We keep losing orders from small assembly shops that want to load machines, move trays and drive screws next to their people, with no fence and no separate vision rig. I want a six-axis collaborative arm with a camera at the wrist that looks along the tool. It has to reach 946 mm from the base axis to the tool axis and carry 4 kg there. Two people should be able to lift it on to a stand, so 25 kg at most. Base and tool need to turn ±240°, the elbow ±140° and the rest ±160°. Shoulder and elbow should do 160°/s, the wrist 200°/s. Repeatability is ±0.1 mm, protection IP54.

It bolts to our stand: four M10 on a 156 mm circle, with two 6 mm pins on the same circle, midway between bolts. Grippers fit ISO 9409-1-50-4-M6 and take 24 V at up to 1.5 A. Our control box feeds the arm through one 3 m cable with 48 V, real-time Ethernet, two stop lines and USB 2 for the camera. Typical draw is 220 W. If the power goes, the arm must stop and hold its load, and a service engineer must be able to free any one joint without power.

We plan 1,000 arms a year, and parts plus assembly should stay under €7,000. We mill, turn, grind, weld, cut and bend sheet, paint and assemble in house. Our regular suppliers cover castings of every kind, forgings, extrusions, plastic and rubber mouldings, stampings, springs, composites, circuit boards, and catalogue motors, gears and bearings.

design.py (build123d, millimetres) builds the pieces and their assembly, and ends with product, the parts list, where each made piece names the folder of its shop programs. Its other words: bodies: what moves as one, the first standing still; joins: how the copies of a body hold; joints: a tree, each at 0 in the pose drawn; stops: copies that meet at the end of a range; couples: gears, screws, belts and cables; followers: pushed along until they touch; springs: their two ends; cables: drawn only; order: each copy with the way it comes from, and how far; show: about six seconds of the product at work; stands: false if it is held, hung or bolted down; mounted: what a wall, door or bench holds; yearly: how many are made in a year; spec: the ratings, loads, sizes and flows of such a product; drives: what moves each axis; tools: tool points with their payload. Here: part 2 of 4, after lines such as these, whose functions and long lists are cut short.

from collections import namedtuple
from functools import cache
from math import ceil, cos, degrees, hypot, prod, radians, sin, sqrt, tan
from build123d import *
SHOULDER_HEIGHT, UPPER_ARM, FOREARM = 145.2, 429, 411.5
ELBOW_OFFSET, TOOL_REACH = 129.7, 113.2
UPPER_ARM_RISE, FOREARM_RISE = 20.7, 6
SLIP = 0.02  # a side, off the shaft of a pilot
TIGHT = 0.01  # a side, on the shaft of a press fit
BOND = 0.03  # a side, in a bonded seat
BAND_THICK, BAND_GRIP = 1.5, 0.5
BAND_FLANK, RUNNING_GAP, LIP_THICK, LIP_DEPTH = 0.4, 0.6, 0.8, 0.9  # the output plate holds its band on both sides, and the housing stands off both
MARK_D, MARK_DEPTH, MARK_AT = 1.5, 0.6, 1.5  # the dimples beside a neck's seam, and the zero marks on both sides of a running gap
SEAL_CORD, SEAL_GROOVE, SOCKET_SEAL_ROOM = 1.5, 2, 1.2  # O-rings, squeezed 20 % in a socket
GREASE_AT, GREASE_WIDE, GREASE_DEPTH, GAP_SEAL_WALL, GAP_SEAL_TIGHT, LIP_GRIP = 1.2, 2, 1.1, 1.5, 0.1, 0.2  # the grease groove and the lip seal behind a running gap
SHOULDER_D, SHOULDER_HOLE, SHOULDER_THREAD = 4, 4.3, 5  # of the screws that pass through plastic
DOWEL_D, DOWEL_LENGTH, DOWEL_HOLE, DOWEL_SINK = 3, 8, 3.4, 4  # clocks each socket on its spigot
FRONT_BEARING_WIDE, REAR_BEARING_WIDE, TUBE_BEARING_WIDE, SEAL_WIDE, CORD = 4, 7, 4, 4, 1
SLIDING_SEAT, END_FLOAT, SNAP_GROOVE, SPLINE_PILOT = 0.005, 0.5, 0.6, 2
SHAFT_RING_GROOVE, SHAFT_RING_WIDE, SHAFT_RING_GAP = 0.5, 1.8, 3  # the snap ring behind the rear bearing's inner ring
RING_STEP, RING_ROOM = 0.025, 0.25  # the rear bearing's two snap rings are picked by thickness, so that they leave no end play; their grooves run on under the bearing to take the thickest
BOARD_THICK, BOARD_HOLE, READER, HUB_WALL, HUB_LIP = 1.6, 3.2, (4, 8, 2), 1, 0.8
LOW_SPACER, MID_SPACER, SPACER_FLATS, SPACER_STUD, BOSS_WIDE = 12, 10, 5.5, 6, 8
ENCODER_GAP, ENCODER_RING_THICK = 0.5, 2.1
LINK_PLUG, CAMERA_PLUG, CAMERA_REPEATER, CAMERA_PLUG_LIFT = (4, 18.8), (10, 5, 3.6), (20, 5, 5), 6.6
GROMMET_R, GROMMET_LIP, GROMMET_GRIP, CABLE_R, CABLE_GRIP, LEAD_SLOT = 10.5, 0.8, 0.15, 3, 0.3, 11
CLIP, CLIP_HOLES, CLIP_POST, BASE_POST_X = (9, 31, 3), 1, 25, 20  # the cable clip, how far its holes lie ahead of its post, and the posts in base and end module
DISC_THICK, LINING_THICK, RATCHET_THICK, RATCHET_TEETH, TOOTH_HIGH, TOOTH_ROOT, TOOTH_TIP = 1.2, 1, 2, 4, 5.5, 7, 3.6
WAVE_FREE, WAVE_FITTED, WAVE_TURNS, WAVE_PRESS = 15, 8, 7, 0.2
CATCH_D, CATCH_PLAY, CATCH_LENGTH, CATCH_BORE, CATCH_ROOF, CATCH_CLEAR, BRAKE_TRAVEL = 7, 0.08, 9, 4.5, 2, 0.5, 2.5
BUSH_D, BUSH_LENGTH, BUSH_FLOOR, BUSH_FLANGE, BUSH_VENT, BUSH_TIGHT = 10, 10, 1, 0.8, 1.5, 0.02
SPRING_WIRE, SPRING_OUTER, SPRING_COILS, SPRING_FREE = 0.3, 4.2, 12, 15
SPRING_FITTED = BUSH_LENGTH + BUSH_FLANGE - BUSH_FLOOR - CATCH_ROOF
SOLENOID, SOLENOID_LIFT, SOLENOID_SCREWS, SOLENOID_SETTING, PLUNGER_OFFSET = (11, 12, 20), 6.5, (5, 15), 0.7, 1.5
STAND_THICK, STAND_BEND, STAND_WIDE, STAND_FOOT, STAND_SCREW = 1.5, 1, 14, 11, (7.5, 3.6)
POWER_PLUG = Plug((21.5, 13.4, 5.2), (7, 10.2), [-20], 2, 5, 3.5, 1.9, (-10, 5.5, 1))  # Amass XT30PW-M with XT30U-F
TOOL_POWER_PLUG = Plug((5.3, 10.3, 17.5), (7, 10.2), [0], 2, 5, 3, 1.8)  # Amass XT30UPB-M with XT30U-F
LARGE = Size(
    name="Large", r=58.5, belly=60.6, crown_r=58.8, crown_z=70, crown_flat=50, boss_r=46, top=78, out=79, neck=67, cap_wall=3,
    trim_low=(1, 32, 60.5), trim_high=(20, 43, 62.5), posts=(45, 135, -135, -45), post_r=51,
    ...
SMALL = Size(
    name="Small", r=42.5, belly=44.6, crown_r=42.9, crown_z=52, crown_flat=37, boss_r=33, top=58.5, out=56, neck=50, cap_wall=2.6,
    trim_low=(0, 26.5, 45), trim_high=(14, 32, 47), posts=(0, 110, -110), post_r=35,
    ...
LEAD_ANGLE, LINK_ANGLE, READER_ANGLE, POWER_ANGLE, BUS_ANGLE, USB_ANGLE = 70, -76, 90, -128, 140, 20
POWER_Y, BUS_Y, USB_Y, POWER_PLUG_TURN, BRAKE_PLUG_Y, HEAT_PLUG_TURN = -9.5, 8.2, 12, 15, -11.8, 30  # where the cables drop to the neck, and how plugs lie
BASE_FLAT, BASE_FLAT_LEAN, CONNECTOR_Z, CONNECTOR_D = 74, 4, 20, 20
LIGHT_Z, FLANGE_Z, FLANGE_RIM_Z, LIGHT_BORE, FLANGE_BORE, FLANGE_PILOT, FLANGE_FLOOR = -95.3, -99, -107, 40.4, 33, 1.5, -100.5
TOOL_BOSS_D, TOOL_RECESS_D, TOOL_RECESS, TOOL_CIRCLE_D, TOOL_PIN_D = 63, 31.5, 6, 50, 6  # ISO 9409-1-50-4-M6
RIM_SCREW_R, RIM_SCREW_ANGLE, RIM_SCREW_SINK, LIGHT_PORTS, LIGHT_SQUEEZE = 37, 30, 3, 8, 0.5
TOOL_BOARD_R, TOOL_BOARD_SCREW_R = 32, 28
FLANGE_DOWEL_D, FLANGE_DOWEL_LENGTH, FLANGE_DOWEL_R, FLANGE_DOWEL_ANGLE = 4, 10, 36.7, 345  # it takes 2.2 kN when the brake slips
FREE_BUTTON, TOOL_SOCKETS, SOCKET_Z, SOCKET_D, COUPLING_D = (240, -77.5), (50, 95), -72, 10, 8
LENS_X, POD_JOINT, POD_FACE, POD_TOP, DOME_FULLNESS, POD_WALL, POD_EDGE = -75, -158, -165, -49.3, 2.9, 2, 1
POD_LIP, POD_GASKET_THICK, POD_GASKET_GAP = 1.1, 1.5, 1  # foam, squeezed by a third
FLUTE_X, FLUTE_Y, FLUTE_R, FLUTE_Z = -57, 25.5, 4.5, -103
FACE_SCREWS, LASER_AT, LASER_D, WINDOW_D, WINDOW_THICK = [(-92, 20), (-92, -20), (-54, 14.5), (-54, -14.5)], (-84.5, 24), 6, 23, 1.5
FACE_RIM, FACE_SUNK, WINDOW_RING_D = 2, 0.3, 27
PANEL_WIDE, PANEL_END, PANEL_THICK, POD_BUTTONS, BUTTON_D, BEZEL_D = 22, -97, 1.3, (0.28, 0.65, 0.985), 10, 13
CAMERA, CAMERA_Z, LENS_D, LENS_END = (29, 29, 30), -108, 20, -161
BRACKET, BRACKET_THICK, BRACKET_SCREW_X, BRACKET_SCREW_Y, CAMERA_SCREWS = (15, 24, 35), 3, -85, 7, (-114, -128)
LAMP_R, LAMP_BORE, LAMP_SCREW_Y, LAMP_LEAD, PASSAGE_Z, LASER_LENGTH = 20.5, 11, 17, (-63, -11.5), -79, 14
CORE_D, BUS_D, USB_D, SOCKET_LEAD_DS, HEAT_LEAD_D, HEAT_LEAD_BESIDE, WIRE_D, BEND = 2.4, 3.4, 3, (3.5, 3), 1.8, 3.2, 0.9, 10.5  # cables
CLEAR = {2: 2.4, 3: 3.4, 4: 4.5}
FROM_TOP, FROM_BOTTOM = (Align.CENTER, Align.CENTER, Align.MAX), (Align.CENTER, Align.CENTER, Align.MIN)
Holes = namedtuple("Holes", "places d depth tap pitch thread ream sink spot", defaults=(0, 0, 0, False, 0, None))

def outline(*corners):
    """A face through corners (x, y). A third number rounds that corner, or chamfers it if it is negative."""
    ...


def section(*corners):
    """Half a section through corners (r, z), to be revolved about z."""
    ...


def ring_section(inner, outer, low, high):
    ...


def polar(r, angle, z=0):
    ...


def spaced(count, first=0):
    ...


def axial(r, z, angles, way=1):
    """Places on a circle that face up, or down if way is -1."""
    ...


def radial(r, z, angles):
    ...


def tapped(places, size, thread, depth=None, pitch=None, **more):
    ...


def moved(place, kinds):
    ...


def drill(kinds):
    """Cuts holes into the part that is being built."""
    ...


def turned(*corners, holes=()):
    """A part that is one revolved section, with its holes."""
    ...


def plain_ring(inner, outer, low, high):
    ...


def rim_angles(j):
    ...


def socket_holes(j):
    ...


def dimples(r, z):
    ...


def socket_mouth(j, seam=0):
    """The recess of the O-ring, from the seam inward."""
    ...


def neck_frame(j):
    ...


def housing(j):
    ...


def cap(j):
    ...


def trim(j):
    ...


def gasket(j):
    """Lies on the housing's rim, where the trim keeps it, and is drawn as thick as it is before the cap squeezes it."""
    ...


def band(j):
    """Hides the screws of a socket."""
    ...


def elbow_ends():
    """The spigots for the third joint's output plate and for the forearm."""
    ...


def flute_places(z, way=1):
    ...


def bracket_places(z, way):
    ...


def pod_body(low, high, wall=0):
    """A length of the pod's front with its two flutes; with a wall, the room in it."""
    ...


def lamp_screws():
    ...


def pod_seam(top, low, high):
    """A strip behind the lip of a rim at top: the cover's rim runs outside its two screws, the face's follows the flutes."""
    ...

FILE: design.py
def pod_cover_holes():
    down = lambda points, z: [Plane((x, y, z), (1, 0, 0), (0, 0, -1)).location for x, y in points]
    return [Holes(flute_places(FLUTE_Z, -1), SHOULDER_HOLE, FLANGE_Z - FLUTE_Z), Holes(down(FACE_SCREWS, POD_JOINT), 2.3, 10), Holes(down(lamp_screws(), POD_JOINT), 1.7, 7),
            Holes(down([(LENS_X, 0)], POD_JOINT), LENS_D + 2, POD_WALL), Holes(down([LASER_AT], POD_JOINT), LASER_D + 0.5, POD_WALL), Holes(down([LAMP_LEAD], POD_JOINT), 6, POD_WALL)]


@cache
def pod_cover_inside():
    floor = POD_JOINT + POD_WALL
    with BuildPart() as part:
        add(pod_body(floor, FLANGE_Z, POD_WALL))
        with Locations([(x, y, floor) for x, y in FACE_SCREWS]):
            Cone(2.9, 2.7, 8, align=FROM_BOTTOM, mode=Mode.SUBTRACT)
        with Locations([(x, y, floor) for x, y in lamp_screws()]):
            Cone(2.4, 2.25, 5, align=FROM_BOTTOM, mode=Mode.SUBTRACT)
        add(pod_seam(FLANGE_Z, FLANGE_Z - POD_GASKET_GAP, FLANGE_Z))
    return part.part


def make_pod_cover():
    with BuildPart() as part:
        add(pod_body(POD_JOINT, FLANGE_Z))
        add(pod_cover_inside(), mode=Mode.SUBTRACT)
        drill(pod_cover_holes())
    return part.part


def pod_face_holes():
    down = lambda points: [Plane((x, y, POD_FACE), (1, 0, 0), (0, 0, -1)).location for x, y in points]
    return [Holes(down(FACE_SCREWS), 3.2, POD_JOINT - POD_FACE, spot=(6, 2)), Holes(down([LASER_AT]), LASER_D + 0.1, POD_WALL + 0.6),
            Holes(down([(LENS_X, 0)]), LENS_D - 1, POD_WALL + 0.6, spot=(WINDOW_D + 0.2, WINDOW_THICK))]


@cache
def pod_face_inside():
    roof = POD_FACE + POD_WALL + 0.6
    with BuildPart() as part:
        add(pod_body(roof, POD_JOINT, POD_WALL))
        with Locations([(x, y, roof) for x, y in FACE_SCREWS]):
            Cone(4.5, 3.4, POD_JOINT - roof, align=FROM_BOTTOM, mode=Mode.SUBTRACT)
        add(pod_seam(POD_JOINT, POD_JOINT - POD_GASKET_GAP, POD_JOINT))
    return part.part


@cache
def pod_face_outside():
    """Its panel is sunk between the rim and a ring round the window."""
    with BuildPart() as part:
        add(pod_body(POD_FACE, POD_JOINT))
        with BuildSketch(Plane.XY.offset(POD_FACE)):
            add(Pos(0, 0, -POD_FACE) * pod_body(POD_FACE, POD_JOINT, FACE_RIM).faces().sort_by(Axis.Z)[0])
            with Locations((LENS_X, 0)):
                Circle(WINDOW_RING_D / 2, mode=Mode.SUBTRACT)
        extrude(amount=FACE_SUNK, dir=(0, 0, 1), mode=Mode.SUBTRACT)
    return part.part


def make_pod_face():
    """Diffuses the light of the camera's lamps."""
    with BuildPart() as part:
        add(pod_face_outside())
        add(pod_face_inside(), mode=Mode.SUBTRACT)
        drill(pod_face_holes())
    return part.part


def make_light_ring():
    """Milky silicone: it spreads the light of the ports and, squeezed by 12 %, seals them and the flange."""
    high = LIGHT_Z - FLANGE_Z + LIGHT_SQUEEZE
    return turned((LIGHT_BORE, 0), (SMALL.r, 0), (SMALL.r - 0.05, high), (LIGHT_BORE + 0.05, high))


def flange_profile():
    pilot, top, face = LIGHT_BORE - 0.1 - SLIP, LIGHT_Z + FLANGE_PILOT, -TOOL_REACH
    return [(0, face + TOOL_RECESS), (TOOL_RECESS_D / 2, face + TOOL_RECESS), (TOOL_RECESS_D / 2, face, -0.5), (TOOL_BOSS_D / 2, face, -0.5), (TOOL_BOSS_D / 2, FLANGE_RIM_Z),
            (SMALL.r, FLANGE_RIM_Z, 3.5), (SMALL.r, FLANGE_Z), (pilot, FLANGE_Z), (pilot, top, -0.4), (FLANGE_BORE, top), (FLANGE_BORE, FLANGE_FLOOR), (0, FLANGE_FLOOR)]


def flange_holes():
    return [tapped(axial(TOOL_CIRCLE_D / 2, -TOOL_REACH, spaced(4, 45), -1), 6, 8, 9.5), Holes(axial(TOOL_CIRCLE_D / 2, -TOOL_REACH, [180], -1), TOOL_PIN_D, 7, ream=True),
            Holes(axial(RIM_SCREW_R, FLANGE_RIM_Z, spaced(4, RIM_SCREW_ANGLE), -1), CLEAR[3], LIGHT_Z + FLANGE_PILOT - FLANGE_RIM_Z + 1, spot=(6, RIM_SCREW_SINK))]


def light_ports():
    return [Holes(radial(LIGHT_BORE - 0.1, (LIGHT_Z + FLANGE_Z) / 2, spaced(LIGHT_PORTS, RIM_SCREW_ANGLE + 180 / LIGHT_PORTS)), 3, LIGHT_BORE - FLANGE_BORE + 1)]


def flange_dowel_holes():
    return [Holes(axial(FLANGE_DOWEL_R, LIGHT_Z + FLANGE_PILOT, [FLANGE_DOWEL_ANGLE]), FLANGE_DOWEL_D - 2 * TIGHT, FLANGE_DOWEL_LENGTH / 2, ream=True)]


def make_tool_flange():
    return turned(*flange_profile(), holes=flange_holes() + light_ports() + flange_dowel_holes())


# ================================================================ drive train of a joint
def plate_profile(j):
    seam, top, pocket, flank = -j.out, j.gear_z + j.pilot, j.front_bearing_z - END_FLOAT, j.r - BAND_THICK + BAND_FLANK
    mouth, *recess = socket_mouth(j, seam)
    return [mouth, (j.r, seam, -0.3), (j.r, seam + j.band_low), (flank, seam + j.band_low), (flank, j.floor, -0.2),
            (j.gear_r - 0.2, j.floor), (j.gear_r - 0.2, j.gear_z, -0.3), (j.spline_bore - SLIP, j.gear_z), (j.spline_bore - SLIP, top, -0.5), (j.front_r + SLIDING_SEAT, top, -0.3),
            (j.front_r + SLIDING_SEAT, pocket), (j.tube_r + SLIP, pocket), (j.tube_r + SLIP, j.floor, -0.3), (j.spigot_r, j.floor), *recess[::-1]]


def band_groove(j):
    return j.r - BAND_THICK, j.band_top - j.band_wide, j.band_top


def grease_groove(j):
    """Floor and flanks. It is packed with grease, which closes the narrow way from the running gap to the lip seal against dust; nothing rubs here."""
    return j.gear_r - GREASE_DEPTH, j.floor + GREASE_AT, j.floor + GREASE_AT + GREASE_WIDE


def plate_holes(j):
    return [Holes(axial(j.output_r, j.gear_z, rim_angles(j)), CLEAR[j.screw], j.web + 1), Holes(axial(j.dowel_r, j.gear_z, [0]), DOWEL_D - 2 * TIGHT, j.web + 1, ream=True),
            *moved(Pos(0, 0, -j.out), socket_holes(j) + dimples(j.r, MARK_AT))]


def output_plate(j):
    """The bright ring at each joint: a cup that takes the next link's spigot."""
    with BuildPart() as part:
        revolve(section(*plate_profile(j)), Axis.Z)
        for floor, low, high in (grease_groove(j), band_groove(j)):
            revolve(ring_section(floor, j.r, low, high), Axis.Z, mode=Mode.SUBTRACT)
        drill(plate_holes(j))
    return part.part


def o_ring_groove(bore, face, way):
    return ring_section(bore / 2 - 0.2, bore / 2 + CORD + 0.2, face, face + way * 0.78 * CORD)


def circular_spline(j):
    """The reducer's rigid ring, which is the output. Its ground pilot centres it in the crossed roller bearing, within 0.01; the gap seal runs on its ground rim."""
    face, pilot = j.gear_z + j.spline_high, j.spline_bore + SPLINE_PILOT - SLIDING_SEAT
    with BuildPart() as part:
        revolve(section((j.spline_bore, j.gear_z, -0.3), (j.spline_r, j.gear_z, -1), (j.spline_r, face), (pilot, face), (pilot, face + SPLINE_PILOT, -0.3), (j.spline_bore, face + SPLINE_PILOT)), Axis.Z)
        revolve(o_ring_groove(j.o_rings[0], j.gear_z, 1), Axis.Z, mode=Mode.SUBTRACT)
        drill([Holes(axial(j.output_r, j.gear_z, rim_angles(j), -1), CLEAR[j.screw], j.spline_high)])
    return part.part


def flexspline(j):
    """The reducer's flexible gear: a hat whose brim is fast to the housing."""
    outer, inner, flange, under = j.spline_bore - 0.1, j.spline_bore - 0.7, j.o_rings[1] / 2 - 1.5, j.brim_z - j.brim
    with BuildPart() as part:
        revolve(section((inner, j.cam_z), (outer, j.cam_z), (outer, j.brim_z - 1.6, 1.5), (flange, j.brim_z - 1.6), (flange, under), (j.gear_r, under), (j.gear_r, j.brim_z, -0.3),
                        (flange, j.brim_z), (flange, j.brim_z - 1), (inner, j.brim_z - 1, 2)), Axis.Z)
        revolve(o_ring_groove(j.o_rings[1], j.brim_z, -1), Axis.Z, mode=Mode.SUBTRACT)
        drill([Holes(axial(j.fixed_r, j.brim_z, rim_angles(j)), CLEAR[j.screw], j.brim)])
    return part.part


def wave_generator(j):
    bore, outer, low, high = j.shaft_r + 0.5, j.spline_bore - 0.75, j.cam_z, j.cam_z + j.cam_wide
    race = outer - 0.7 * j.cam_wide
    return turned((bore, low, -0.3), (race, low), (race, low + 1.5), (outer - 1.2, low + 1.5), (outer - 1.2, low), (outer, low), (outer, high), (outer - 1.2, high),
                  (outer - 1.2, high - 1.5), (race, high - 1.5), (race, high), (bore, high, -0.3))


def roller_track(j, play):
    r, z = j.spline_r + 1 + play, (j.gear_z + j.spline_high + j.brim_z - j.brim) / 2
    return [(r, z - 2.5 - play), (r + 2.5 + play, z), (r, z + 2.5 + play)]


def roller_inner_holes(j):
    return [tapped(axial(j.output_r, j.gear_z + j.spline_high, rim_angles(j), -1), j.screw, j.output_screw - j.web - j.spline_high + 2)]


def roller_inner(j):
    low, high, bore = j.gear_z + j.spline_high, j.brim_z - j.brim - 0.5, j.spline_bore + SPLINE_PILOT
    return turned((bore, low, -0.2), (j.spline_r + 1, low), *roller_track(j, 0), (j.spline_r + 1, high), (bore, high, -1), holes=roller_inner_holes(j))


def roller_outer(j):
    low, high, bore = j.gear_z + j.race_low, j.brim_z - j.brim, j.spline_r + 1.03
    return turned((bore, low), (j.gear_r, low, -0.3), (j.gear_r, high), (bore, high), *roller_track(j, 0.03)[::-1], holes=[Holes(axial(j.fixed_r, high, rim_angles(j)), CLEAR[j.screw], high - low)])


def o_ring(bore, cord=CORD):
    with BuildPart() as part:
        Torus((bore + cord) / 2, cord / 2)
    return part.part


def gap_seal(j):
    """Fast in the housing's bore. Its dust lip and its main lip run on the reducer's rigid ring, at 0.13 m/s, with grease between them.
    They press with 0.06 N a mm and drag with 0.3 Nm (0.15 Nm in the wrist), which the controller allows for."""
    r, outer, wall, wide = j.spline_r, j.gear_r + SLIP + GAP_SEAL_TIGHT, GAP_SEAL_WALL, j.gap_seal
    return turned((outer, 0), (outer, wide, -0.5), (outer - wall, wide), (outer - wall, wall), (r + 2.5, wall), (r + 2, wide - 1), (r + 0.6, wide - 1), (r - LIP_GRIP, wide - 2),
                  (r + 1, wall + 0.3), (r - LIP_GRIP / 2, 0.4), (r + 0.3, 0))


def socket_ring_bore(j):
    return round(2 * j.spigot_r)


def cover_profile(j):
    low, hub, seat = j.rear_bearing_z - j.clip - 1.4, j.rear_r + 3, j.rear_bearing_z + REAR_BEARING_WIDE
    return [(j.rear_r + SLIDING_SEAT, low, -0.3), (hub, low, -0.5), (hub, j.brim_z, 1), (j.gear_r, j.brim_z, -0.3), (j.gear_r, j.seat_z, -0.5), (j.shaft_r + 1, j.seat_z),
            (j.shaft_r + 1, j.seal_z + SEAL_WIDE), (j.seal_r - TIGHT, j.seal_z + SEAL_WIDE), (j.seal_r - TIGHT, seat, -0.4), (j.rear_r + SLIDING_SEAT, seat)]


def snap_groove(j):
    return j.rear_r + SNAP_GROOVE, j.rear_bearing_z - j.clip, j.rear_bearing_z + RING_ROOM


def cover_holes(j):
    return [Holes(axial(j.fixed_r, j.seat_z, rim_angles(j)), CLEAR[j.screw], j.cover_thick + 1)]


def input_cover(j):
    """Carries the seal that keeps the grease from the motor, and the rear bearing, which locates the motor shaft; the front one floats.
    Both are pressed on the shaft first, by their inner rings, and then slide into their seats."""
    with BuildPart() as part:
        revolve(section(*cover_profile(j)), Axis.Z)
        revolve(ring_section(j.rear_r - 1, *snap_groove(j)), Axis.Z, mode=Mode.SUBTRACT)
        drill(cover_holes(j))
    return part.part


def snap_ring(j):
    with BuildPart() as part:
        with BuildSketch():
            Circle(snap_groove(j)[0])
            Circle(j.rear_r - 1.7, mode=Mode.SUBTRACT)
            Rectangle(2 * j.rear_r, 6, align=(Align.MIN, Align.CENTER), mode=Mode.SUBTRACT)
        extrude(amount=j.clip)
    return part.part


def shaft_seal(j):
    return turned((j.seal_r, 0), (j.seal_r, SEAL_WIDE, -0.3), (j.shaft_r + 0.4, SEAL_WIDE), (j.shaft_r - 0.1, 1.2), (j.shaft_r + 0.9, 0.4), (j.shaft_r + 1.2, SEAL_WIDE - 1),
                  (j.seal_r - 0.9, SEAL_WIDE - 1), (j.seal_r - 0.9, 0))


def bearing_inner(bore, outer, wide):
    return plain_ring(bore, bore + 0.32 * (outer - bore), 0, wide)


def bearing_outer(bore, outer, wide):
    inner = bore + 0.32 * (outer - bore) + 0.02
    return turned((inner, 0.3), (outer - 1, 0.3), (outer - 1, 0), (outer, 0, -0.2), (outer, wide, -0.2), (outer - 1, wide), (outer - 1, wide - 0.3), (inner, wide - 0.3))


def shaft_sizes(j):
    """Radii of the rotor's seat, the seat of brake and encoder ring, the brake discs' flats and the clip's groove."""
    return j.shaft_r - 0.2, j.shaft_r - 0.6, j.shaft_r - 1.15, j.shaft_r - 1.1


def shaft_profile(j):
    """A cone of 15 degrees leads bearing and lip seal on to the rear journal."""
    rotor, brake, *_ = shaft_sizes(j)
    journal, cam, collar, top = j.shaft_r + 0.004, j.shaft_r + 0.5 + 2 * TIGHT, j.shaft_r + 1.5, j.motor_ring_z + ENCODER_RING_THICK
    low, step = j.front_bearing_z, j.front_bearing_z + FRONT_BEARING_WIDE
    return [(j.shaft_bore, low), (journal, low, -0.3), (journal, step), (cam, step, -0.2), (cam, j.cam_z + j.cam_wide), (collar, j.cam_z + j.cam_wide), (collar, j.rear_bearing_z),
            (journal, j.rear_bearing_z), (journal, j.stack_z - 1.9), (rotor - BOND, j.stack_z - 1), (rotor - BOND, j.clutch_z), (brake - BOND, j.clutch_z),
            (brake - BOND, top, -0.2), (j.shaft_bore, top)]


def clip_groove(j):
    return shaft_sizes(j)[3], j.clip_z - 0.1, j.clip_z + j.clip


def shaft_ring_groove(j):
    return j.shaft_r - SHAFT_RING_GROOVE, j.shaft_ring_z - RING_ROOM, j.shaft_ring_z + j.clip


def shaft_ring(j):
    """Holds the rear bearing against the shaft's collar: the wave generator thrusts one way when it drives and the other way when it brakes."""
    floor = shaft_ring_groove(j)[0]
    with BuildPart() as part:
        with BuildSketch():
            Circle(floor + SHAFT_RING_WIDE)
            Circle(floor, mode=Mode.SUBTRACT)
            Rectangle(2 * j.shaft_r, SHAFT_RING_GAP, align=(Align.MIN, Align.CENTER), mode=Mode.SUBTRACT)
        extrude(amount=j.clip)
    return part.part


def motor_shaft(j):
    with BuildPart() as part:
        revolve(section(*shaft_profile(j)), Axis.Z)
        for floor, low, high in (shaft_ring_groove(j), clip_groove(j)):
            revolve(ring_section(floor, j.shaft_r + 1, low, high), Axis.Z, mode=Mode.SUBTRACT)
        with Locations(axial(shaft_sizes(j)[2] - SLIP, j.clutch_z, [90, 270])):
            Box(5, 20, j.control_z - j.clutch_z, align=(Align.MIN, Align.CENTER, Align.MIN), mode=Mode.SUBTRACT)
    return part.part


def stator(j):
    """Twelve wound teeth in a laminated ring."""
    with BuildPart() as part:
        revolve(ring_section(j.stator_bore, j.stator_r, j.stack_z, j.stack_z + j.stack), Axis.Z)
        with BuildSketch(Plane.XY.offset(j.stack_z - j.coil)):
            inner, outer, slope = j.stator_bore + 1.5, j.stator_r - 3.7, tan(radians(15))
            with PolarLocations(0, 12, LEAD_ANGLE):
                Polygon((inner, 0.6 - inner * slope), (outer, 0.6 - outer * slope), (outer, outer * slope - 0.6), (inner, inner * slope - 0.6), align=None)
        extrude(amount=j.stack + 2 * j.coil)
    return part.part


def rotor(j):
    """Ten magnets on a steel hub."""
    outer = j.stator_bore - 0.6
    with BuildPart() as part:
        with BuildSketch(Plane.XY.offset(j.stack_z - 1)):
            Circle(outer)
            with PolarLocations(outer, 10):
                Rectangle(5, 1.5, mode=Mode.SUBTRACT)
            Circle(shaft_sizes(j)[0], mode=Mode.SUBTRACT)
        extrude(amount=j.stack + 2)
    return part.part


def centre_tube_profile(j):
    low, r = j.floor - 1.5, j.tube_r - TIGHT
    return [(j.tube_bore, low, 1), (j.tube_r + 2, low, -0.3), (j.tube_r + 2, j.floor), (r, j.floor), (r, j.tube_top, -0.3), (j.tube_bore, j.tube_top, 1)]


def centre_tube(j):
    """Turns with the output: shields the cables from the motor shaft, and carries the output's encoder ring just above its own bearing."""
    return turned(*centre_tube_profile(j))


def hub_profile(j):
    """Its underside lies as far under the control board as its flange stands over it."""
    bore, outer, low, top = j.tube_bearing_r - SLIDING_SEAT, j.tube_bearing_r + HUB_WALL, -BOARD_THICK, TUBE_BEARING_WIDE + HUB_LIP - BOARD_THICK
    return [(bore, low, -0.2), (outer, low, -0.2), (outer, BOARD_THICK), (outer + 0.5, BOARD_THICK), (outer + 0.5, top), (bore - HUB_LIP, top), (bore - HUB_LIP, top - HUB_LIP), (bore, top - HUB_LIP)]


def bearing_hub(j):
    """Bonded in the control board, so that the centre tube's bearing centres the readers on the encoder ring before the board is screwed down."""
    return turned(*hub_profile(j))


def encoder_ring(j, bore):
    return plain_ring(bore, j.encoder_r, 0, ENCODER_RING_THICK)


# ================================================================ brake, drawn released
# Set: a spring (0.47 N, twelve times the weight of pin and plunger) holds the catch pin 2 mm into the ratchet's path; 6.5 of its length stay in the bush.
# Released: the solenoid presses straight on the pin and holds 0.72 N, an eighth of what it gives when hot; the controller first turns the tooth off the pin.
#   It is set in its slots until the pin clears the ratchet by 0.5. Without power, a thumb on the plunger frees the joint.
# The ratchet rides on the motor shaft between two friction linings. A wave spring presses them on it, and is squeezed by 7 mm, so that it needs no setting:
#   at 24 N/mm (14 in the wrist) the stack's 0.4 of scatter and 0.2 of wear cost 9 % of its force. It holds the circlip against the upper flank of its groove, as drawn.
#   At a friction of 0.35 the ratchet slips at 1.95 Nm, which is 197 Nm at the joint (80 Nm in the wrist). Worn, at 0.3, with a short stack and a spring 8 % weak, it is 141 Nm (57),
#   1.2 times the 118 Nm of the loaded arm; new, at 0.4, with a long stack and a strong spring, 256 Nm (104). The gear's friction makes that 320 Nm in the large reducer, under its 369 Nm for a single blow.
def brake_disc_outline(j):
    _, bore, flat, _ = shaft_sizes(j)
    with BuildSketch() as hole:
        Circle(bore + 0.05)
        Rectangle(3 * bore, 2 * (flat + 0.05), mode=Mode.INTERSECT)
    with BuildSketch() as sketch:
        Circle(j.clutch_r)
        add(hole.sketch, mode=Mode.SUBTRACT)
    return sketch.face()


def brake_disc(j):
    """Keyed to the shaft's flats: one seats the wave spring, and two carry the linings."""
    with BuildPart() as part:
        extrude(brake_disc_outline(j), DISC_THICK)
    return part.part


def lining_bore(j):
    return shaft_sizes(j)[1] + 0.2


def lining(j):
    return plain_ring(lining_bore(j), j.clutch_r, 0, LINING_THICK)


def wave_spring(j):
    """Turns of flat wire that stand crest on crest; the wire takes 1230 MPa at most."""
    inner, pitch = shaft_sizes(j)[1] + 0.3, (WAVE_FITTED + 2 * WAVE_PRESS - j.wave_thick / 2) / WAVE_TURNS
    swing = (pitch - j.wave_thick / 2) / 2
    rail = lambda r, side: Wire([Edge.make_spline([polar(r, angle, side * j.wave_thick / 2 + swing * cos(radians(j.waves * angle))) for angle in spaced(48, 15)], periodic=True, parameters=list(range(49)))])
    rails = lambda step: [rail(inner + step, -1), rail(inner + j.wave_wide + step, -1), rail(inner + j.wave_wide + step, 1), rail(inner + step, 1)]
    turns = [Solid(Shell([Shell.make_loft([a, b], True).face() for a, b in zip(edges, edges[1:] + edges[:1])])).fix() for edges in (rails(0), rails(0.1))]
    with BuildPart() as part:
        for k in range(WAVE_TURNS):
            add(Pos(0, 0, j.wave_thick / 2 + swing - WAVE_PRESS + k * pitch) * Rot(0, 0, 180 * k / j.waves) * turns[k % 2])
    return part.part


def ratchet_outline(j):
    tip, foot = j.root_r + TOOTH_HIGH, j.root_r - 1
    with BuildSketch() as sketch:
        Circle(j.root_r)
        with PolarLocations(0, RATCHET_TEETH, 45):
            add(outline((foot, -TOOTH_ROOT / 2), (tip, -TOOTH_TIP / 2, 0.6), (tip, TOOTH_TIP / 2, 0.6), (foot, TOOTH_ROOT / 2)))
        fillet(vertices().filter_by(lambda v: abs(hypot(v.X, v.Y) - j.root_r) < 0.01 and abs(v.Y) > 1), 1.5)
        Circle(shaft_sizes(j)[1] + 0.1, mode=Mode.SUBTRACT)
    return sketch.face()


def ratchet(j):
    with BuildPart() as part:
        extrude(ratchet_outline(j), RATCHET_THICK)
    return part.part


def catch_pin_profile():
    """0 on its top. It is hollow for its spring."""
    r = (CATCH_D - CATCH_PLAY) / 2
    return [(0, -CATCH_ROOF), (CATCH_BORE / 2, -CATCH_ROOF), (CATCH_BORE / 2, -CATCH_LENGTH), (r, -CATCH_LENGTH, -0.4), (r, 0, -0.2), (0, 0)]


def make_catch_pin():
    return turned(*catch_pin_profile())


def bush_profile():
    """0 under its flange. Pressing it in takes 0.03 of the pin's play; a vent in its floor lets the pin move freely."""
    r, floor = BUSH_D / 2 + BUSH_TIGHT, BUSH_FLOOR - BUSH_LENGTH
    return [(BUSH_VENT / 2, -BUSH_LENGTH), (r, -BUSH_LENGTH, -0.4), (r, 0), (r + 1, 0), (r + 1, BUSH_FLANGE), (CATCH_D / 2, BUSH_FLANGE, -0.2), (CATCH_D / 2, floor), (BUSH_VENT / 2, floor)]


def make_pin_bush():
    return turned(*bush_profile())


def make_brake_spring():
    return plain_ring(SPRING_OUTER / 2 - SPRING_WIRE, SPRING_OUTER / 2, 0, SPRING_FITTED)


def stand_x(j):
    """The face of the bracket that the solenoid lies on."""
    return j.solenoid_x - SOLENOID[0] / 2

def stand_screws():
    return [(-STAND_SCREW[0], side * STAND_SCREW[1]) for side in (1, -1)]


def stand_screw_places(j, z):
    return [Pos(stand_x(j) + x, y, z) for x, y in stand_screws()]


def solenoid_screw_places(x, z):
    return [Plane((x, 0, z + high), (0, 1, 0), (-1, 0, 0)).location for high in SOLENOID_SCREWS]


def setting_slot():
    with BuildSketch() as sketch:
        SlotCenterToCenter(2 * SOLENOID_SETTING, CLEAR[2])
    return sketch.face()


def stand_heights():
    """Of the solenoid's foot and of the bracket's top, over the deck."""
    foot = BUSH_FLANGE + SOLENOID_LIFT
    return foot, foot + SOLENOID_SCREWS[1] + 4


def make_solenoid_bracket():
    foot, top = stand_heights()
    with BuildPart() as part:
        extrude(section((-STAND_FOOT, 0), (0, 0, STAND_BEND + STAND_THICK), (0, top), (-STAND_THICK, top), (-STAND_THICK, STAND_THICK, STAND_BEND), (-STAND_FOOT, STAND_THICK)), STAND_WIDE / 2, both=True)
        for place in solenoid_screw_places(0, foot):
            extrude(place * Rot(0, 0, 90) * setting_slot(), STAND_THICK, mode=Mode.SUBTRACT)
        drill([Holes([Pos(x, y, STAND_THICK) for x, y in stand_screws()], CLEAR[3], STAND_THICK)])
    return part.part


def circlip(j):
    groove = shaft_sizes(j)[3]
    with BuildPart() as part:
        with BuildSketch():
            Circle(groove + 2.4)
            with Locations((groove + 1.8, 2.4), (groove + 1.8, -2.4)):
                Circle(1.9)
                Circle(0.8, mode=Mode.SUBTRACT)
            Circle(groove, mode=Mode.SUBTRACT)
            Rectangle(groove + 5, 1.2, align=(Align.MIN, Align.CENTER), mode=Mode.SUBTRACT)
        extrude(amount=j.clip)
    return part.part


def solenoid_holes():
    return [tapped(solenoid_screw_places(-SOLENOID[0] / 2, 0), 2, 2.8, 2.8)]


def make_solenoid():
    with BuildPart() as part:
        Box(*SOLENOID, align=FROM_BOTTOM)
        revolve(section((0, 0), (1.03, 0), (1.03, 8), (2.53, 8), (2.53, SOLENOID[2]), (0, SOLENOID[2])), Axis.Z, mode=Mode.SUBTRACT)
        drill(solenoid_holes())
    return part.part


def make_plunger():
    """Its rod passes outside the ratchet's teeth; its collar ends the stroke."""
    collar = -BRAKE_TRAVEL - 0.7
    return turned((0, -SOLENOID_LIFT), (1, -SOLENOID_LIFT, -0.3), (1, collar), (1.75, collar), (1.75, -BRAKE_TRAVEL), (1, -BRAKE_TRAVEL), (1, 8), (2.5, 8), (2.5, SOLENOID[2] + 1), (0, SOLENOID[2] + 1))


# ================================================================ boards and what stands on them
def joint_board_outline(j, bore):
    with BuildSketch() as sketch:
        Circle(j.board_r)
        with Locations([(j.drop_x + 3.5, side * 10.25) for side in (1, -1)]):  # cables to the neck
            Rectangle(20, 10.5, mode=Mode.SUBTRACT)
        with Locations(axial(j.drop_x + 11 - 0.75 * lead_bend(j), 0, [LEAD_ANGLE])):  # the motor's lead
            Rectangle(20, j.lead_notch, mode=Mode.SUBTRACT)
        for angle in j.posts:  # the cap's posts; one that stands between the cables shares their notch
            with Locations(axial(j.drop_x + (4.5 if angle else 3.5), 0, [angle])):
                Rectangle(20, 7.5 if angle else 20, mode=Mode.SUBTRACT)
        with Locations((j.solenoid_x + SOLENOID[0] / 2 + 1, 0)):
            Rectangle(40, STAND_WIDE + 1.5, align=(Align.MAX, Align.CENTER), mode=Mode.SUBTRACT)
        fillet(vertices(), 1)
        Circle(bore, mode=Mode.SUBTRACT)
        with Locations(axial(j.post_r, 0, j.spacers)):
            Circle(BOARD_HOLE / 2, mode=Mode.SUBTRACT)
    return sketch.face()


def control_board_outline(j):
    return joint_board_outline(j, j.tube_bearing_r + HUB_WALL + BOND)


def plug_pins(plug):
    return [(x, plug.pitch * (k - (plug.ways - 1) / 2)) for k in range(plug.ways) for x in plug.rows]


def plug_pegs(plug):
    return [(plug.pegs[0], side * plug.pegs[1]) for side in (1, -1)] if plug.pegs else []


def plug_holes(plug, place):
    """Middle and size of the holes of a heavy plug."""
    holes = [(pin, plug.hole) for pin in plug_pins(plug)] + [(peg, plug.pegs[2]) for peg in plug_pegs(plug)]
    return [(tuple((place * Pos(*point)).position)[:2], d) for point, d in holes]


def drive_board_outline(j):
    at = plug_places(j)
    with BuildSketch() as sketch:
        add(joint_board_outline(j, GROMMET_R))
        for middle, d in plug_holes(POWER_PLUG, at["tube_power"]) + plug_holes(POWER_PLUG, at["neck_power"]) + plug_holes(j.motor_plug, at["motor"]):
            with Locations(middle):
                Circle(d / 2, mode=Mode.SUBTRACT)
    return sketch.face()


def tool_board_outline():
    with BuildSketch() as sketch:
        Circle(TOOL_BOARD_R)
        with Locations(axial(TOOL_BOARD_SCREW_R, 0, spaced(4, RIM_SCREW_ANGLE)) + [Pos()]):
            Circle(BOARD_HOLE / 2, mode=Mode.SUBTRACT)
        for middle, d in plug_holes(TOOL_POWER_PLUG, tool_plug_place("power")):
            with Locations(middle):
                Circle(d / 2, mode=Mode.SUBTRACT)
    return sketch.face()


def lamp_board_outline():
    with BuildSketch() as sketch:
        Circle(LAMP_R)
        Circle(LAMP_BORE, mode=Mode.SUBTRACT)
        with Locations((0, LAMP_SCREW_Y), (0, -LAMP_SCREW_Y)):
            Circle(1.2, mode=Mode.SUBTRACT)
    return sketch.face()


def board(shape):
    with BuildPart() as part:
        extrude(shape, BOARD_THICK)
    return part.part


def make_tool_board():
    return board(tool_board_outline())


def make_lamp_board():
    return board(lamp_board_outline())


def block(*sizes):
    with BuildPart() as part:
        Box(*sizes, align=FROM_BOTTOM)
    return part.part


def lying_plug(plug):
    (length, wide, high), (nose, body) = plug.size, plug.nose
    with BuildPart() as part:
        with Locations((-length, 0, 0)):
            Box(length - nose, min(wide, body + 0.5), high, align=(Align.MIN, Align.CENTER, Align.MIN))
        with Locations((0, 0, 0.3)):
            Box(nose, body, high - 0.6, align=(Align.MAX, Align.CENTER, Align.MIN))
        if plug.pegs:
            with Locations((plug.pegs[0], 0, 0)):
                Box(3, wide, 2, align=FROM_BOTTOM)
    return part.part


def upright_plug(plug):
    (deep, wide, high), (nose, body) = plug.size, plug.nose
    with BuildPart() as part:
        Box(deep, wide, high - nose, align=FROM_BOTTOM)
        Box(deep - 0.6, body, high, align=FROM_BOTTOM)
    return part.part


def make_grommet():
    """Each cable has a slot of its own, 0.3 narrower than it, which grips it where it leaves the centre tube: the joint's twist stays off the plugs."""
    top, reach, waist = BOARD_THICK + GROMMET_LIP, GROMMET_R - 1, GROMMET_R + GROMMET_GRIP
    with BuildPart() as part:
        revolve(section((0, -GROMMET_LIP), (GROMMET_R + 0.6, -GROMMET_LIP), (GROMMET_R + 0.6, 0), (waist, 0), (waist, BOARD_THICK), (GROMMET_R + 1, BOARD_THICK), (GROMMET_R + 1, top), (0, top)), Axis.Z)
        with BuildSketch(Plane.XY.offset(-GROMMET_LIP)):
            for cable in HARNESS.values():
                with Locations(Rot(0, 0, cable.angle) * Pos((reach + 1) / 2, -cable.across)):
                    RectangleRounded(reach - 1, cable.d - CABLE_GRIP, 0.8)
            Circle(CABLE_R)
        extrude(amount=top + GROMMET_LIP, mode=Mode.SUBTRACT)
    return part.part


def make_cable_clip():
    """Snaps on a post, and grips each cable in a hole of its own, so that their weight and the next joint's twist stay off the plugs."""
    deep, wide, thick = CLIP
    with BuildPart() as part:
        with BuildSketch():
            with Locations((-0.5, 0)):
                RectangleRounded(deep, wide, 1.5)
            RegularPolygon(SPACER_FLATS / 2 - 0.1, 6, major_radius=False, rotation=30, mode=Mode.SUBTRACT)
            Rectangle(6, 2, align=(Align.MAX, Align.CENTER), mode=Mode.SUBTRACT)
            for cable in HARNESS.values():
                with Locations((CLIP_HOLES, cable.y)):
                    Circle((cable.d - CABLE_GRIP) / 2, mode=Mode.SUBTRACT)
                    Rectangle(6, cable.d / 2, align=(Align.MIN, Align.CENTER), mode=Mode.SUBTRACT)
        extrude(amount=thick)
    return part.part


def spacer_thread(length):
    return min(length - 1, 7)


def spacer(length):
    with BuildPart() as part:
        with BuildSketch():
            RegularPolygon(SPACER_FLATS / 2, 6, major_radius=False, rotation=30)
        extrude(amount=length)
        Cylinder(1.5, SPACER_STUD, align=FROM_TOP)
        with Locations((0, 0, length)):
            Cylinder(1.5, spacer_thread(length), align=FROM_TOP, mode=Mode.SUBTRACT)
    return part.part


def make_clip_post():
    with BuildPart() as part:
        with BuildSketch():
            RegularPolygon(SPACER_FLATS / 2, 6, major_radius=False, rotation=30)
        extrude(amount=CLIP_POST)
        drill(clip_post_holes())
    return part.part


def clip_post_holes():
    return [tapped(axial(0, 0, [0], -1) + axial(0, CLIP_POST, [0]), 3, spacer_thread(CLIP_POST), spacer_thread(CLIP_POST))]


# ================================================================ camera, buttons and sockets
def camera_screw_places(x):
    return [Plane((x, 0, z), (0, 1, 0), (-1, 0, 0)).location for z in CAMERA_SCREWS]


def bracket_holes():
    back = LENS_X - CAMERA[0] / 2 - BRACKET_THICK
    return [Holes(bracket_places(FLANGE_Z, 1), CLEAR[3], BRACKET_THICK + 1), Holes(camera_screw_places(back), CLEAR[3], BRACKET_THICK + 1)]


def make_camera_bracket():
    """A length of aluminium angle."""
    back, (foot, wide, leg) = LENS_X - CAMERA[0] / 2 - BRACKET_THICK, BRACKET
    with BuildPart() as part:
        extrude(section((back, FLANGE_Z), (back + foot, FLANGE_Z), (back + foot, FLANGE_Z - BRACKET_THICK), (back + BRACKET_THICK, FLANGE_Z - BRACKET_THICK),
                        (back + BRACKET_THICK, FLANGE_Z - leg), (back, FLANGE_Z - leg)), wide / 2, both=True)
        drill(bracket_holes())
    return part.part


def camera_frame():
    """On the camera's back, z along its sight."""
    return Plane((LENS_X, 0, CAMERA_Z), (1, 0, 0), (0, 0, -1)).location


def camera_holes():
    return moved(camera_frame().inverse(), [tapped(camera_screw_places(LENS_X - CAMERA[0] / 2), 3, 6, 6)])


def make_camera():
    with BuildPart() as part:
        Box(*CAMERA, align=FROM_BOTTOM)
        Cylinder(LENS_D / 2, CAMERA_Z - LENS_END, align=FROM_BOTTOM)
        with Locations((0, 0, CAMERA_Z - LENS_END)):
            Cone(4, LENS_D / 2 - 2, 2, align=FROM_TOP, mode=Mode.SUBTRACT)
        drill(camera_holes())
    return part.part


def make_button():
    r = BUTTON_D / 2
    return turned((0, -8), (r, -8), (r, 0), (BEZEL_D / 2, 0), (BEZEL_D / 2, 2.2, -0.8), (r - 0.6, 2.2), (r - 0.6, 1.2), (r - 1, 1.2), (r - 1, 2.4, 0.4), (0, 2.4))


def tool_socket(ways):
    """IEC 61076-2-104: the cordset's M8 x 1 nut screws in round the insert."""
    with BuildPart() as part:
        with BuildSketch():
            RegularPolygon(5.5, 6, major_radius=False)
        extrude(amount=1.5)
        Cylinder(SOCKET_D / 2, 9, align=FROM_TOP)
        revolve(ring_section(2.6, COUPLING_D / 2, -5.5, 1.5), Axis.Z, mode=Mode.SUBTRACT)
        with Locations((0, 0, 1.5)):
            with PolarLocations(1.7, ways - 1):
                Cylinder(0.35, 5, align=FROM_TOP, mode=Mode.SUBTRACT)
            Cylinder(0.35, 5, align=FROM_TOP, mode=Mode.SUBTRACT)
    return part.part


def make_socket_cap():
    with BuildPart() as part:
        with BuildSketch():
            RegularPolygon(5.2, 6, major_radius=False)
        extrude(amount=3)
        revolve(ring_section(2.8, COUPLING_D / 2, -5, 0), Axis.Z)
        with Locations((0, 0, 3)):
            Box(1.2, 8, 1, align=FROM_TOP, mode=Mode.SUBTRACT)
    return part.part


def make_base_connector():
    """A push-pull socket: the plug's latches catch in the groove of its bore, and a key turns the plug to the two power and twelve signal pins.
    The braids of bus and camera cable end on its shell."""
    r, bore, floor = CONNECTOR_D / 2, CONNECTOR_D / 2 - 2, -10
    with BuildPart() as part:
        revolve(section((0, -14), (r, -14), (r, 0), (r + 1.5, 0), (r + 1.5, 1.5, -0.5), (bore, 1.5, -0.4), (bore, -2), (bore + 0.7, -2), (bore + 0.7, -4), (bore, -4), (bore, floor), (0, floor)), Axis.Z)
        with Locations((0, bore, floor)):
            Box(1.5, 1.6, 5.5, align=FROM_BOTTOM)
        with Locations((0, 0, floor)):
            with PolarLocations(2, 2):
                Cylinder(1.25, 6, align=FROM_BOTTOM)
            with PolarLocations(5.5, 12, 15):
                Cylinder(0.4, 5, align=FROM_BOTTOM)
    return part.part


def rod(d, length, edge=0.3):
    return turned((0, 0), (d / 2, 0, -edge), (d / 2, length, -edge), (0, length))


# ================================================================ screws
def screw(size, length, head, key):
    """head: its outline (r, z) from the shank outward and up; key: the hexagon socket's width."""
    tip = 0.12 * size
    with BuildPart() as part:
        revolve(section((0, -length), (size / 2 - tip, -length), (size / 2, tip - length), *head, (0, head[-1][1])), Axis.Z)
        with BuildSketch(Plane.XY.offset(head[-1][1])):
            RegularPolygon(key / 2, 6, major_radius=False)
        extrude(amount=-0.4 * size, mode=Mode.SUBTRACT)
    return part.part


def cap_screw(size, length):
    head, key = {2: (3.8, 1.5), 3: (5.5, 2.5), 4: (7, 3)}[size]
    return screw(size, length, [(size / 2, 0), (head / 2, 0), (head / 2, 0.9 * size), (0.45 * head, size)], key)


def countersunk_screw(j):
    head = j.sink - 0.2
    return screw(j.screw, j.rim_screw, [(j.screw / 2, (j.screw - head) / 2), (head / 2, 0)], j.screw / 2 + 0.5)


def shoulder_screw(wall):
    """Its shoulder, as long as the plastic is thick, takes the screw's force."""
    r = SHOULDER_D / 2
    return screw(3, wall + SHOULDER_THREAD, [(1.5, -wall), (r, -wall), (r, 0), (3.1, 0), (3.1, 2.7), (2.8, 3)], 2.5)


def button_screw(length):
    return screw(3, length, [(1.5, 0), (2.85, 0), (2.85, 0.25), (2.3, 1.1), (1.3, 1.65)], 2)


def tapping_screw(size, length):
    r, high = 0.95 * size, 0.83 * size
    with BuildPart() as part:
        revolve(section((0, -length), (0.1 * size, -length), (size / 2, 0.8 * size - length), (size / 2, 0), (r, 0), (r, high, 0.5 * high), (0, high)), Axis.Z)
        with Locations(axial(0, high, [0, 90])):
            Box(size, 0.22 * size, 0.5 * high, align=FROM_TOP, mode=Mode.SUBTRACT)
    return part.part


# ================================================================ the made pieces of a joint, in both sizes
def make_large_housing():
    return housing(LARGE)


def make_small_housing():
    return housing(SMALL)


def make_large_cap():
    return cap(LARGE)


def make_small_cap():
    return cap(SMALL)


def make_large_trim():
    return trim(LARGE)


def make_small_trim():
    return trim(SMALL)


def make_large_gasket():
    return gasket(LARGE)


def make_small_gasket():
    return gasket(SMALL)


def make_large_band():
    return band(LARGE)


def make_small_band():
    return band(SMALL)


def make_large_output_plate():
    return output_plate(LARGE)


def make_small_output_plate():
    return output_plate(SMALL)


def make_large_input_cover():
    return input_cover(LARGE)


def make_small_input_cover():
    return input_cover(SMALL)


def make_large_motor_shaft():
    return motor_shaft(LARGE)


def make_small_motor_shaft():
    return motor_shaft(SMALL)


def make_large_centre_tube():
    return centre_tube(LARGE)


def make_small_centre_tube():
    return centre_tube(SMALL)


def make_large_brake_disc():
    return brake_disc(LARGE)


def make_small_brake_disc():
    return brake_disc(SMALL)


def make_large_bearing_hub():
    return bearing_hub(LARGE)


def make_small_bearing_hub():
    return bearing_hub(SMALL)


def make_large_ratchet():
    return ratchet(LARGE)


def make_small_ratchet():
    return ratchet(SMALL)


def make_large_control_board():
    return board(control_board_outline(LARGE))


def make_small_control_board():
    return board(control_board_outline(SMALL))


def make_large_drive_board():
    return board(drive_board_outline(LARGE))


def make_elbow_drive_board():
    """The large board with its two bus ports changed over: the bus reaches the third joint through the neck."""
    return board(drive_board_outline(LARGE))


def make_small_drive_board():
    return board(drive_board_outline(SMALL))


# ================================================================ where everything stands
X, Y, Z = Vector(1, 0, 0), Vector(0, 1, 0), Vector(0, 0, 1)
UP_ARM = Vector(cos(radians(UPPER_ARM_RISE)), 0, sin(radians(UPPER_ARM_RISE)))
ALONG_FOREARM = Vector(-cos(radians(FOREARM_RISE)), 0, sin(radians(FOREARM_RISE)))
AT_1 = Z * SHOULDER_HEIGHT
AT_2 = AT_1 + Y * (LARGE.neck + LARGE.out)
AT_3 = AT_2 + UP_ARM * UPPER_ARM
AT_4 = AT_3 - Y * ELBOW_OFFSET + ALONG_FOREARM * FOREARM
AT_5 = AT_4 + Y * (SMALL.neck + SMALL.out)
AT_6 = AT_5 - X * (SMALL.neck + SMALL.out)

# housing, output: the frames of the joint's two sides; link, driven: the bodies that they belong to; travel: degrees each way from the controller's zero; angle: as it stands.
Joint = namedtuple("Joint", "name size housing output link driven travel angle")
J1, J2, J3, J4, J5, J6 = JOINTS = [
    Joint("J1", LARGE, Plane(AT_1, Y, Z), Plane(AT_1, Y, Z), "shoulder", "base", 270, 0),
    Joint("J2", LARGE, Plane(AT_2, UP_ARM, Y), Plane(AT_2, Z, Y), "upper arm", "shoulder", 180, 90 - UPPER_ARM_RISE),
    Joint("J3", LARGE, Plane(AT_3, -UP_ARM, Y), Plane(AT_3, ALONG_FOREARM, Y), "upper arm", "forearm", 155, UPPER_ARM_RISE + FOREARM_RISE - 180),
    Joint("J4", SMALL, Plane(AT_4, -ALONG_FOREARM, -Y), Plane(AT_4, X, -Y), "forearm", "wrist 1", 180, FOREARM_RISE),
    Joint("J5", SMALL, Plane(AT_5, -Y, X), Plane(AT_5, Z, X), "wrist 1", "wrist 2", 180, -90),
    Joint("J6", SMALL, Plane(AT_6, X, Z), Plane(AT_6, X, Z), "wrist 2", "tool", 270, 0),
]
LINKS = ["base", "shoulder", "upper arm", "forearm", "wrist 1", "wrist 2", "tool"]
UPPER_FRAME = J2.housing.location * neck_frame(LARGE)
FORE_FRAME = J3.output.location * elbow_ends()[1][1]
TOOL_FRAME = J6.output.location

places, bodies = {}, {link: [] for link in LINKS}
joins, joints, stops, couples, followers, springs, drives, order, cables = ([] for _ in range(9))


def put(piece, body, frame, *where):
    """Sets copies of a piece on a body, and gives their names."""
    names = []
    for place in where or [Pos()]:
        places.setdefault(piece, []).append(frame * place)
        names.append(f"{piece}-{len(places[piece])}")
    bodies.setdefault(body, []).extend(names)
    return names


def copies(piece, shape):
    return [place * shape for place in places[piece]]


def join(how, these, to):
    joins.extend([this, to[0], how] for this in these)


def step(these, way=None, travel=0):
    return {"put": these, "from": way, "travel": travel} if way else {"put": these}


def group(name, *steps):
    order.append({"group": name, "steps": list(steps)})
    return [f"@{name}"]


def one_by_one(these, travel):
    """Each of these goes in along its own axis."""
    return [step([name], Plane(places[name.rpartition("-")[0]][int(name.rpartition("-")[2]) - 1]).z_dir, travel) for name in these]


def lift(z):
    return Pos(0, 0, z)


def rim_screw_name(j):
    return f"Countersunk screw M{j.screw}x{j.rim_screw}"


def stretched(these):
    return {"put": these, "in_place": "opened"}


def couple(j, body, frame, coming):
    """Joins two links at a socket: the O-ring, the link that comes, the screws, and the band that is stretched over them."""
    seal = put(f"{j.name} socket O-ring", body, frame, lift(SEAL_GROOVE / 2))
    screws = put(rim_screw_name(j), body, frame, *socket_holes(j)[0].places)
    return [stretched(seal), coming, *one_by_one(screws, 30), stretched(put(f"{j.name} band", body, frame, lift(j.band_low)))]


def lead_rise(j, across=0):
    """Where the motor's lead comes up past the boards."""
    return polar(j.drop_x + 1, LEAD_ANGLE) + polar(across, LEAD_ANGLE - 90)


def lead_bend(j):
    return 3.3 * j.lead_d


def plug_places(j):
    """The plugs on a drive board. Each faces the place where its cable comes up, and stands off it by the cable's bend."""
    top, near = j.drive_z + BOARD_THICK, CABLE_R + BEND + 0.5
    facing = lambda point, angle, gap: Pos(Vector(point) + polar(gap, angle, top)) * Rot(0, 0, angle + 180)
    return dict(tube_power=facing((0, 0), POWER_ANGLE, near), tube_bus=facing((0, 0), BUS_ANGLE, near),
                neck_power=facing((j.drop_x, POWER_Y), 180 + POWER_PLUG_TURN, BEND - 1), neck_bus=facing((j.drop_x, BUS_Y), 180, BEND),
                motor=facing(lead_rise(j), LEAD_ANGLE + 180 + j.motor_plug_turn, lead_bend(j)), brake=facing((j.solenoid_x + 2, BRAKE_PLUG_Y), 180, 4.5),
                heat=facing(lead_rise(j, HEAT_LEAD_BESIDE), LEAD_ANGLE + 180 + HEAT_PLUG_TURN, lead_bend(j)))


def camera_coupler(joint):
    """Its name and size. The first joint lies halfway between control box and camera, and has a repeater."""
    return ("Camera repeater", CAMERA_REPEATER) if joint is J1 else ("Camera plug", CAMERA_PLUG)


def camera_plug_place(joint):
    """The camera's line is coupled under each cap, above the other plugs."""
    length, _, high = camera_coupler(joint)[1]
    return axial(CABLE_R + BEND + 1 + length / 2, joint.size.drive_z + BOARD_THICK + CAMERA_PLUG_LIFT + (CAMERA_PLUG[2] - high) / 2, [USB_ANGLE])[0]


def link_place(j):
    return axial(j.board_r - 10, j.control_z + BOARD_THICK, [LINK_ANGLE])[0]


def reader_places(j, z):
    """Two readers opposite each other cancel what run-out the output's ring has left; the motor's ring has only the first."""
    return axial(j.encoder_r - 1.2, z, spaced(2, READER_ANGLE))


def fit_brake(joint, spin, shaft):
    """Returns the steps that put the catch into the deck, the slipping ratchet on the shaft, and the solenoid over both."""
    j, frame, link, up = joint.size, joint.housing.location, joint.link, joint.housing.z_dir
    at = lambda *point: joint.housing.from_local_coords(point)
    ratchet_body, pin_body, plunger_body = (f"{joint.name} brake {what}" for what in ("ratchet", "pin", "plunger"))
    floor = j.catch_z - CATCH_ROOF - SPRING_FITTED
    bush = put("Pin bush", link, frame, Pos(-j.catch_r, 0, j.deck_z))
    coil = put("Brake spring", link, frame, Pos(-j.catch_r, 0, floor))
    catch = put("Catch pin", pin_body, frame, Pos(-j.catch_r, 0, j.catch_z))
    seat, lower, upper = ([name] for name in put(f"{j.name} brake disc", spin, frame, lift(j.clutch_z), lift(j.ratchet_z - LINING_THICK - DISC_THICK), lift(j.clip_z - DISC_THICK)))
    pads = put(f"{j.name} lining", spin, frame, lift(j.ratchet_z - LINING_THICK), lift(j.ratchet_z + RATCHET_THICK))
    wave, clip = put(f"{j.name} wave spring", spin, frame, lift(j.clutch_z + DISC_THICK)), put(f"{j.name} circlip", spin, frame, lift(j.clip_z))
    star = put(f"{j.name} ratchet", ratchet_body, frame, lift(j.ratchet_z))
    stand, stand_fast = put("Solenoid bracket", link, frame, Pos(stand_x(j), 0, j.deck_z)), put("Screw M3x6", link, frame, *stand_screw_places(j, j.deck_z + STAND_THICK))
    magnet = put("Solenoid", link, frame, Pos(j.solenoid_x, 0, j.solenoid_z))
    plunger = put("Solenoid plunger", plunger_body, frame, Pos(j.solenoid_x, 0, j.solenoid_z))
    screws = put("Screw M2x4", link, frame, *solenoid_screw_places(stand_x(j) - STAND_THICK, j.solenoid_z))
    join("glue", pads[:1], lower), join("glue", pads[1:], upper), join("snap", clip, shaft), join("press", bush, [f"{j.name} housing-{len(places[f'{j.name} housing'])}"])
    joints.extend([
        {"name": ratchet_body, "type": "hinge", "on": spin, "moves": ratchet_body, "at": at(0, 0, j.ratchet_z), "axis": up, "holds_by": pads[:1] + star},
        {"name": plunger_body, "type": "slide", "on": link, "moves": plunger_body, "at": at(j.solenoid_x, 0, j.solenoid_z), "axis": up, "range": [0, BRAKE_TRAVEL]},
        {"name": pin_body, "type": "slide", "on": link, "moves": pin_body, "at": at(-j.catch_r, 0, j.deck_z), "axis": up, "range": [0, BRAKE_TRAVEL]},
    ])
    stops.extend({"joint": plunger_body, "at": end, "between": plunger + magnet} for end in (0, BRAKE_TRAVEL))
    followers.append({"joint": pin_body, "between": catch + plunger, "toward": 1})
    springs.append({"copy": coil[0], "from": [link, at(-j.catch_r, 0, floor)], "to": [pin_body, at(-j.catch_r, 0, floor + SPRING_FITTED)]})
    below, over = group(f"{joint.name} lower brake disc", step(lower), step(pads[:1], up, 10)), group(f"{joint.name} upper brake disc", step(upper), step(pads[1:], -up, 10))
    release = group(f"{joint.name} solenoid", step(stand), step(magnet + plunger, up, 30), *one_by_one(screws, 20))
    return [step(these, up, 60) for these in (bush, coil, catch, seat, wave, below, star, over, clip, release, stand_fast)]
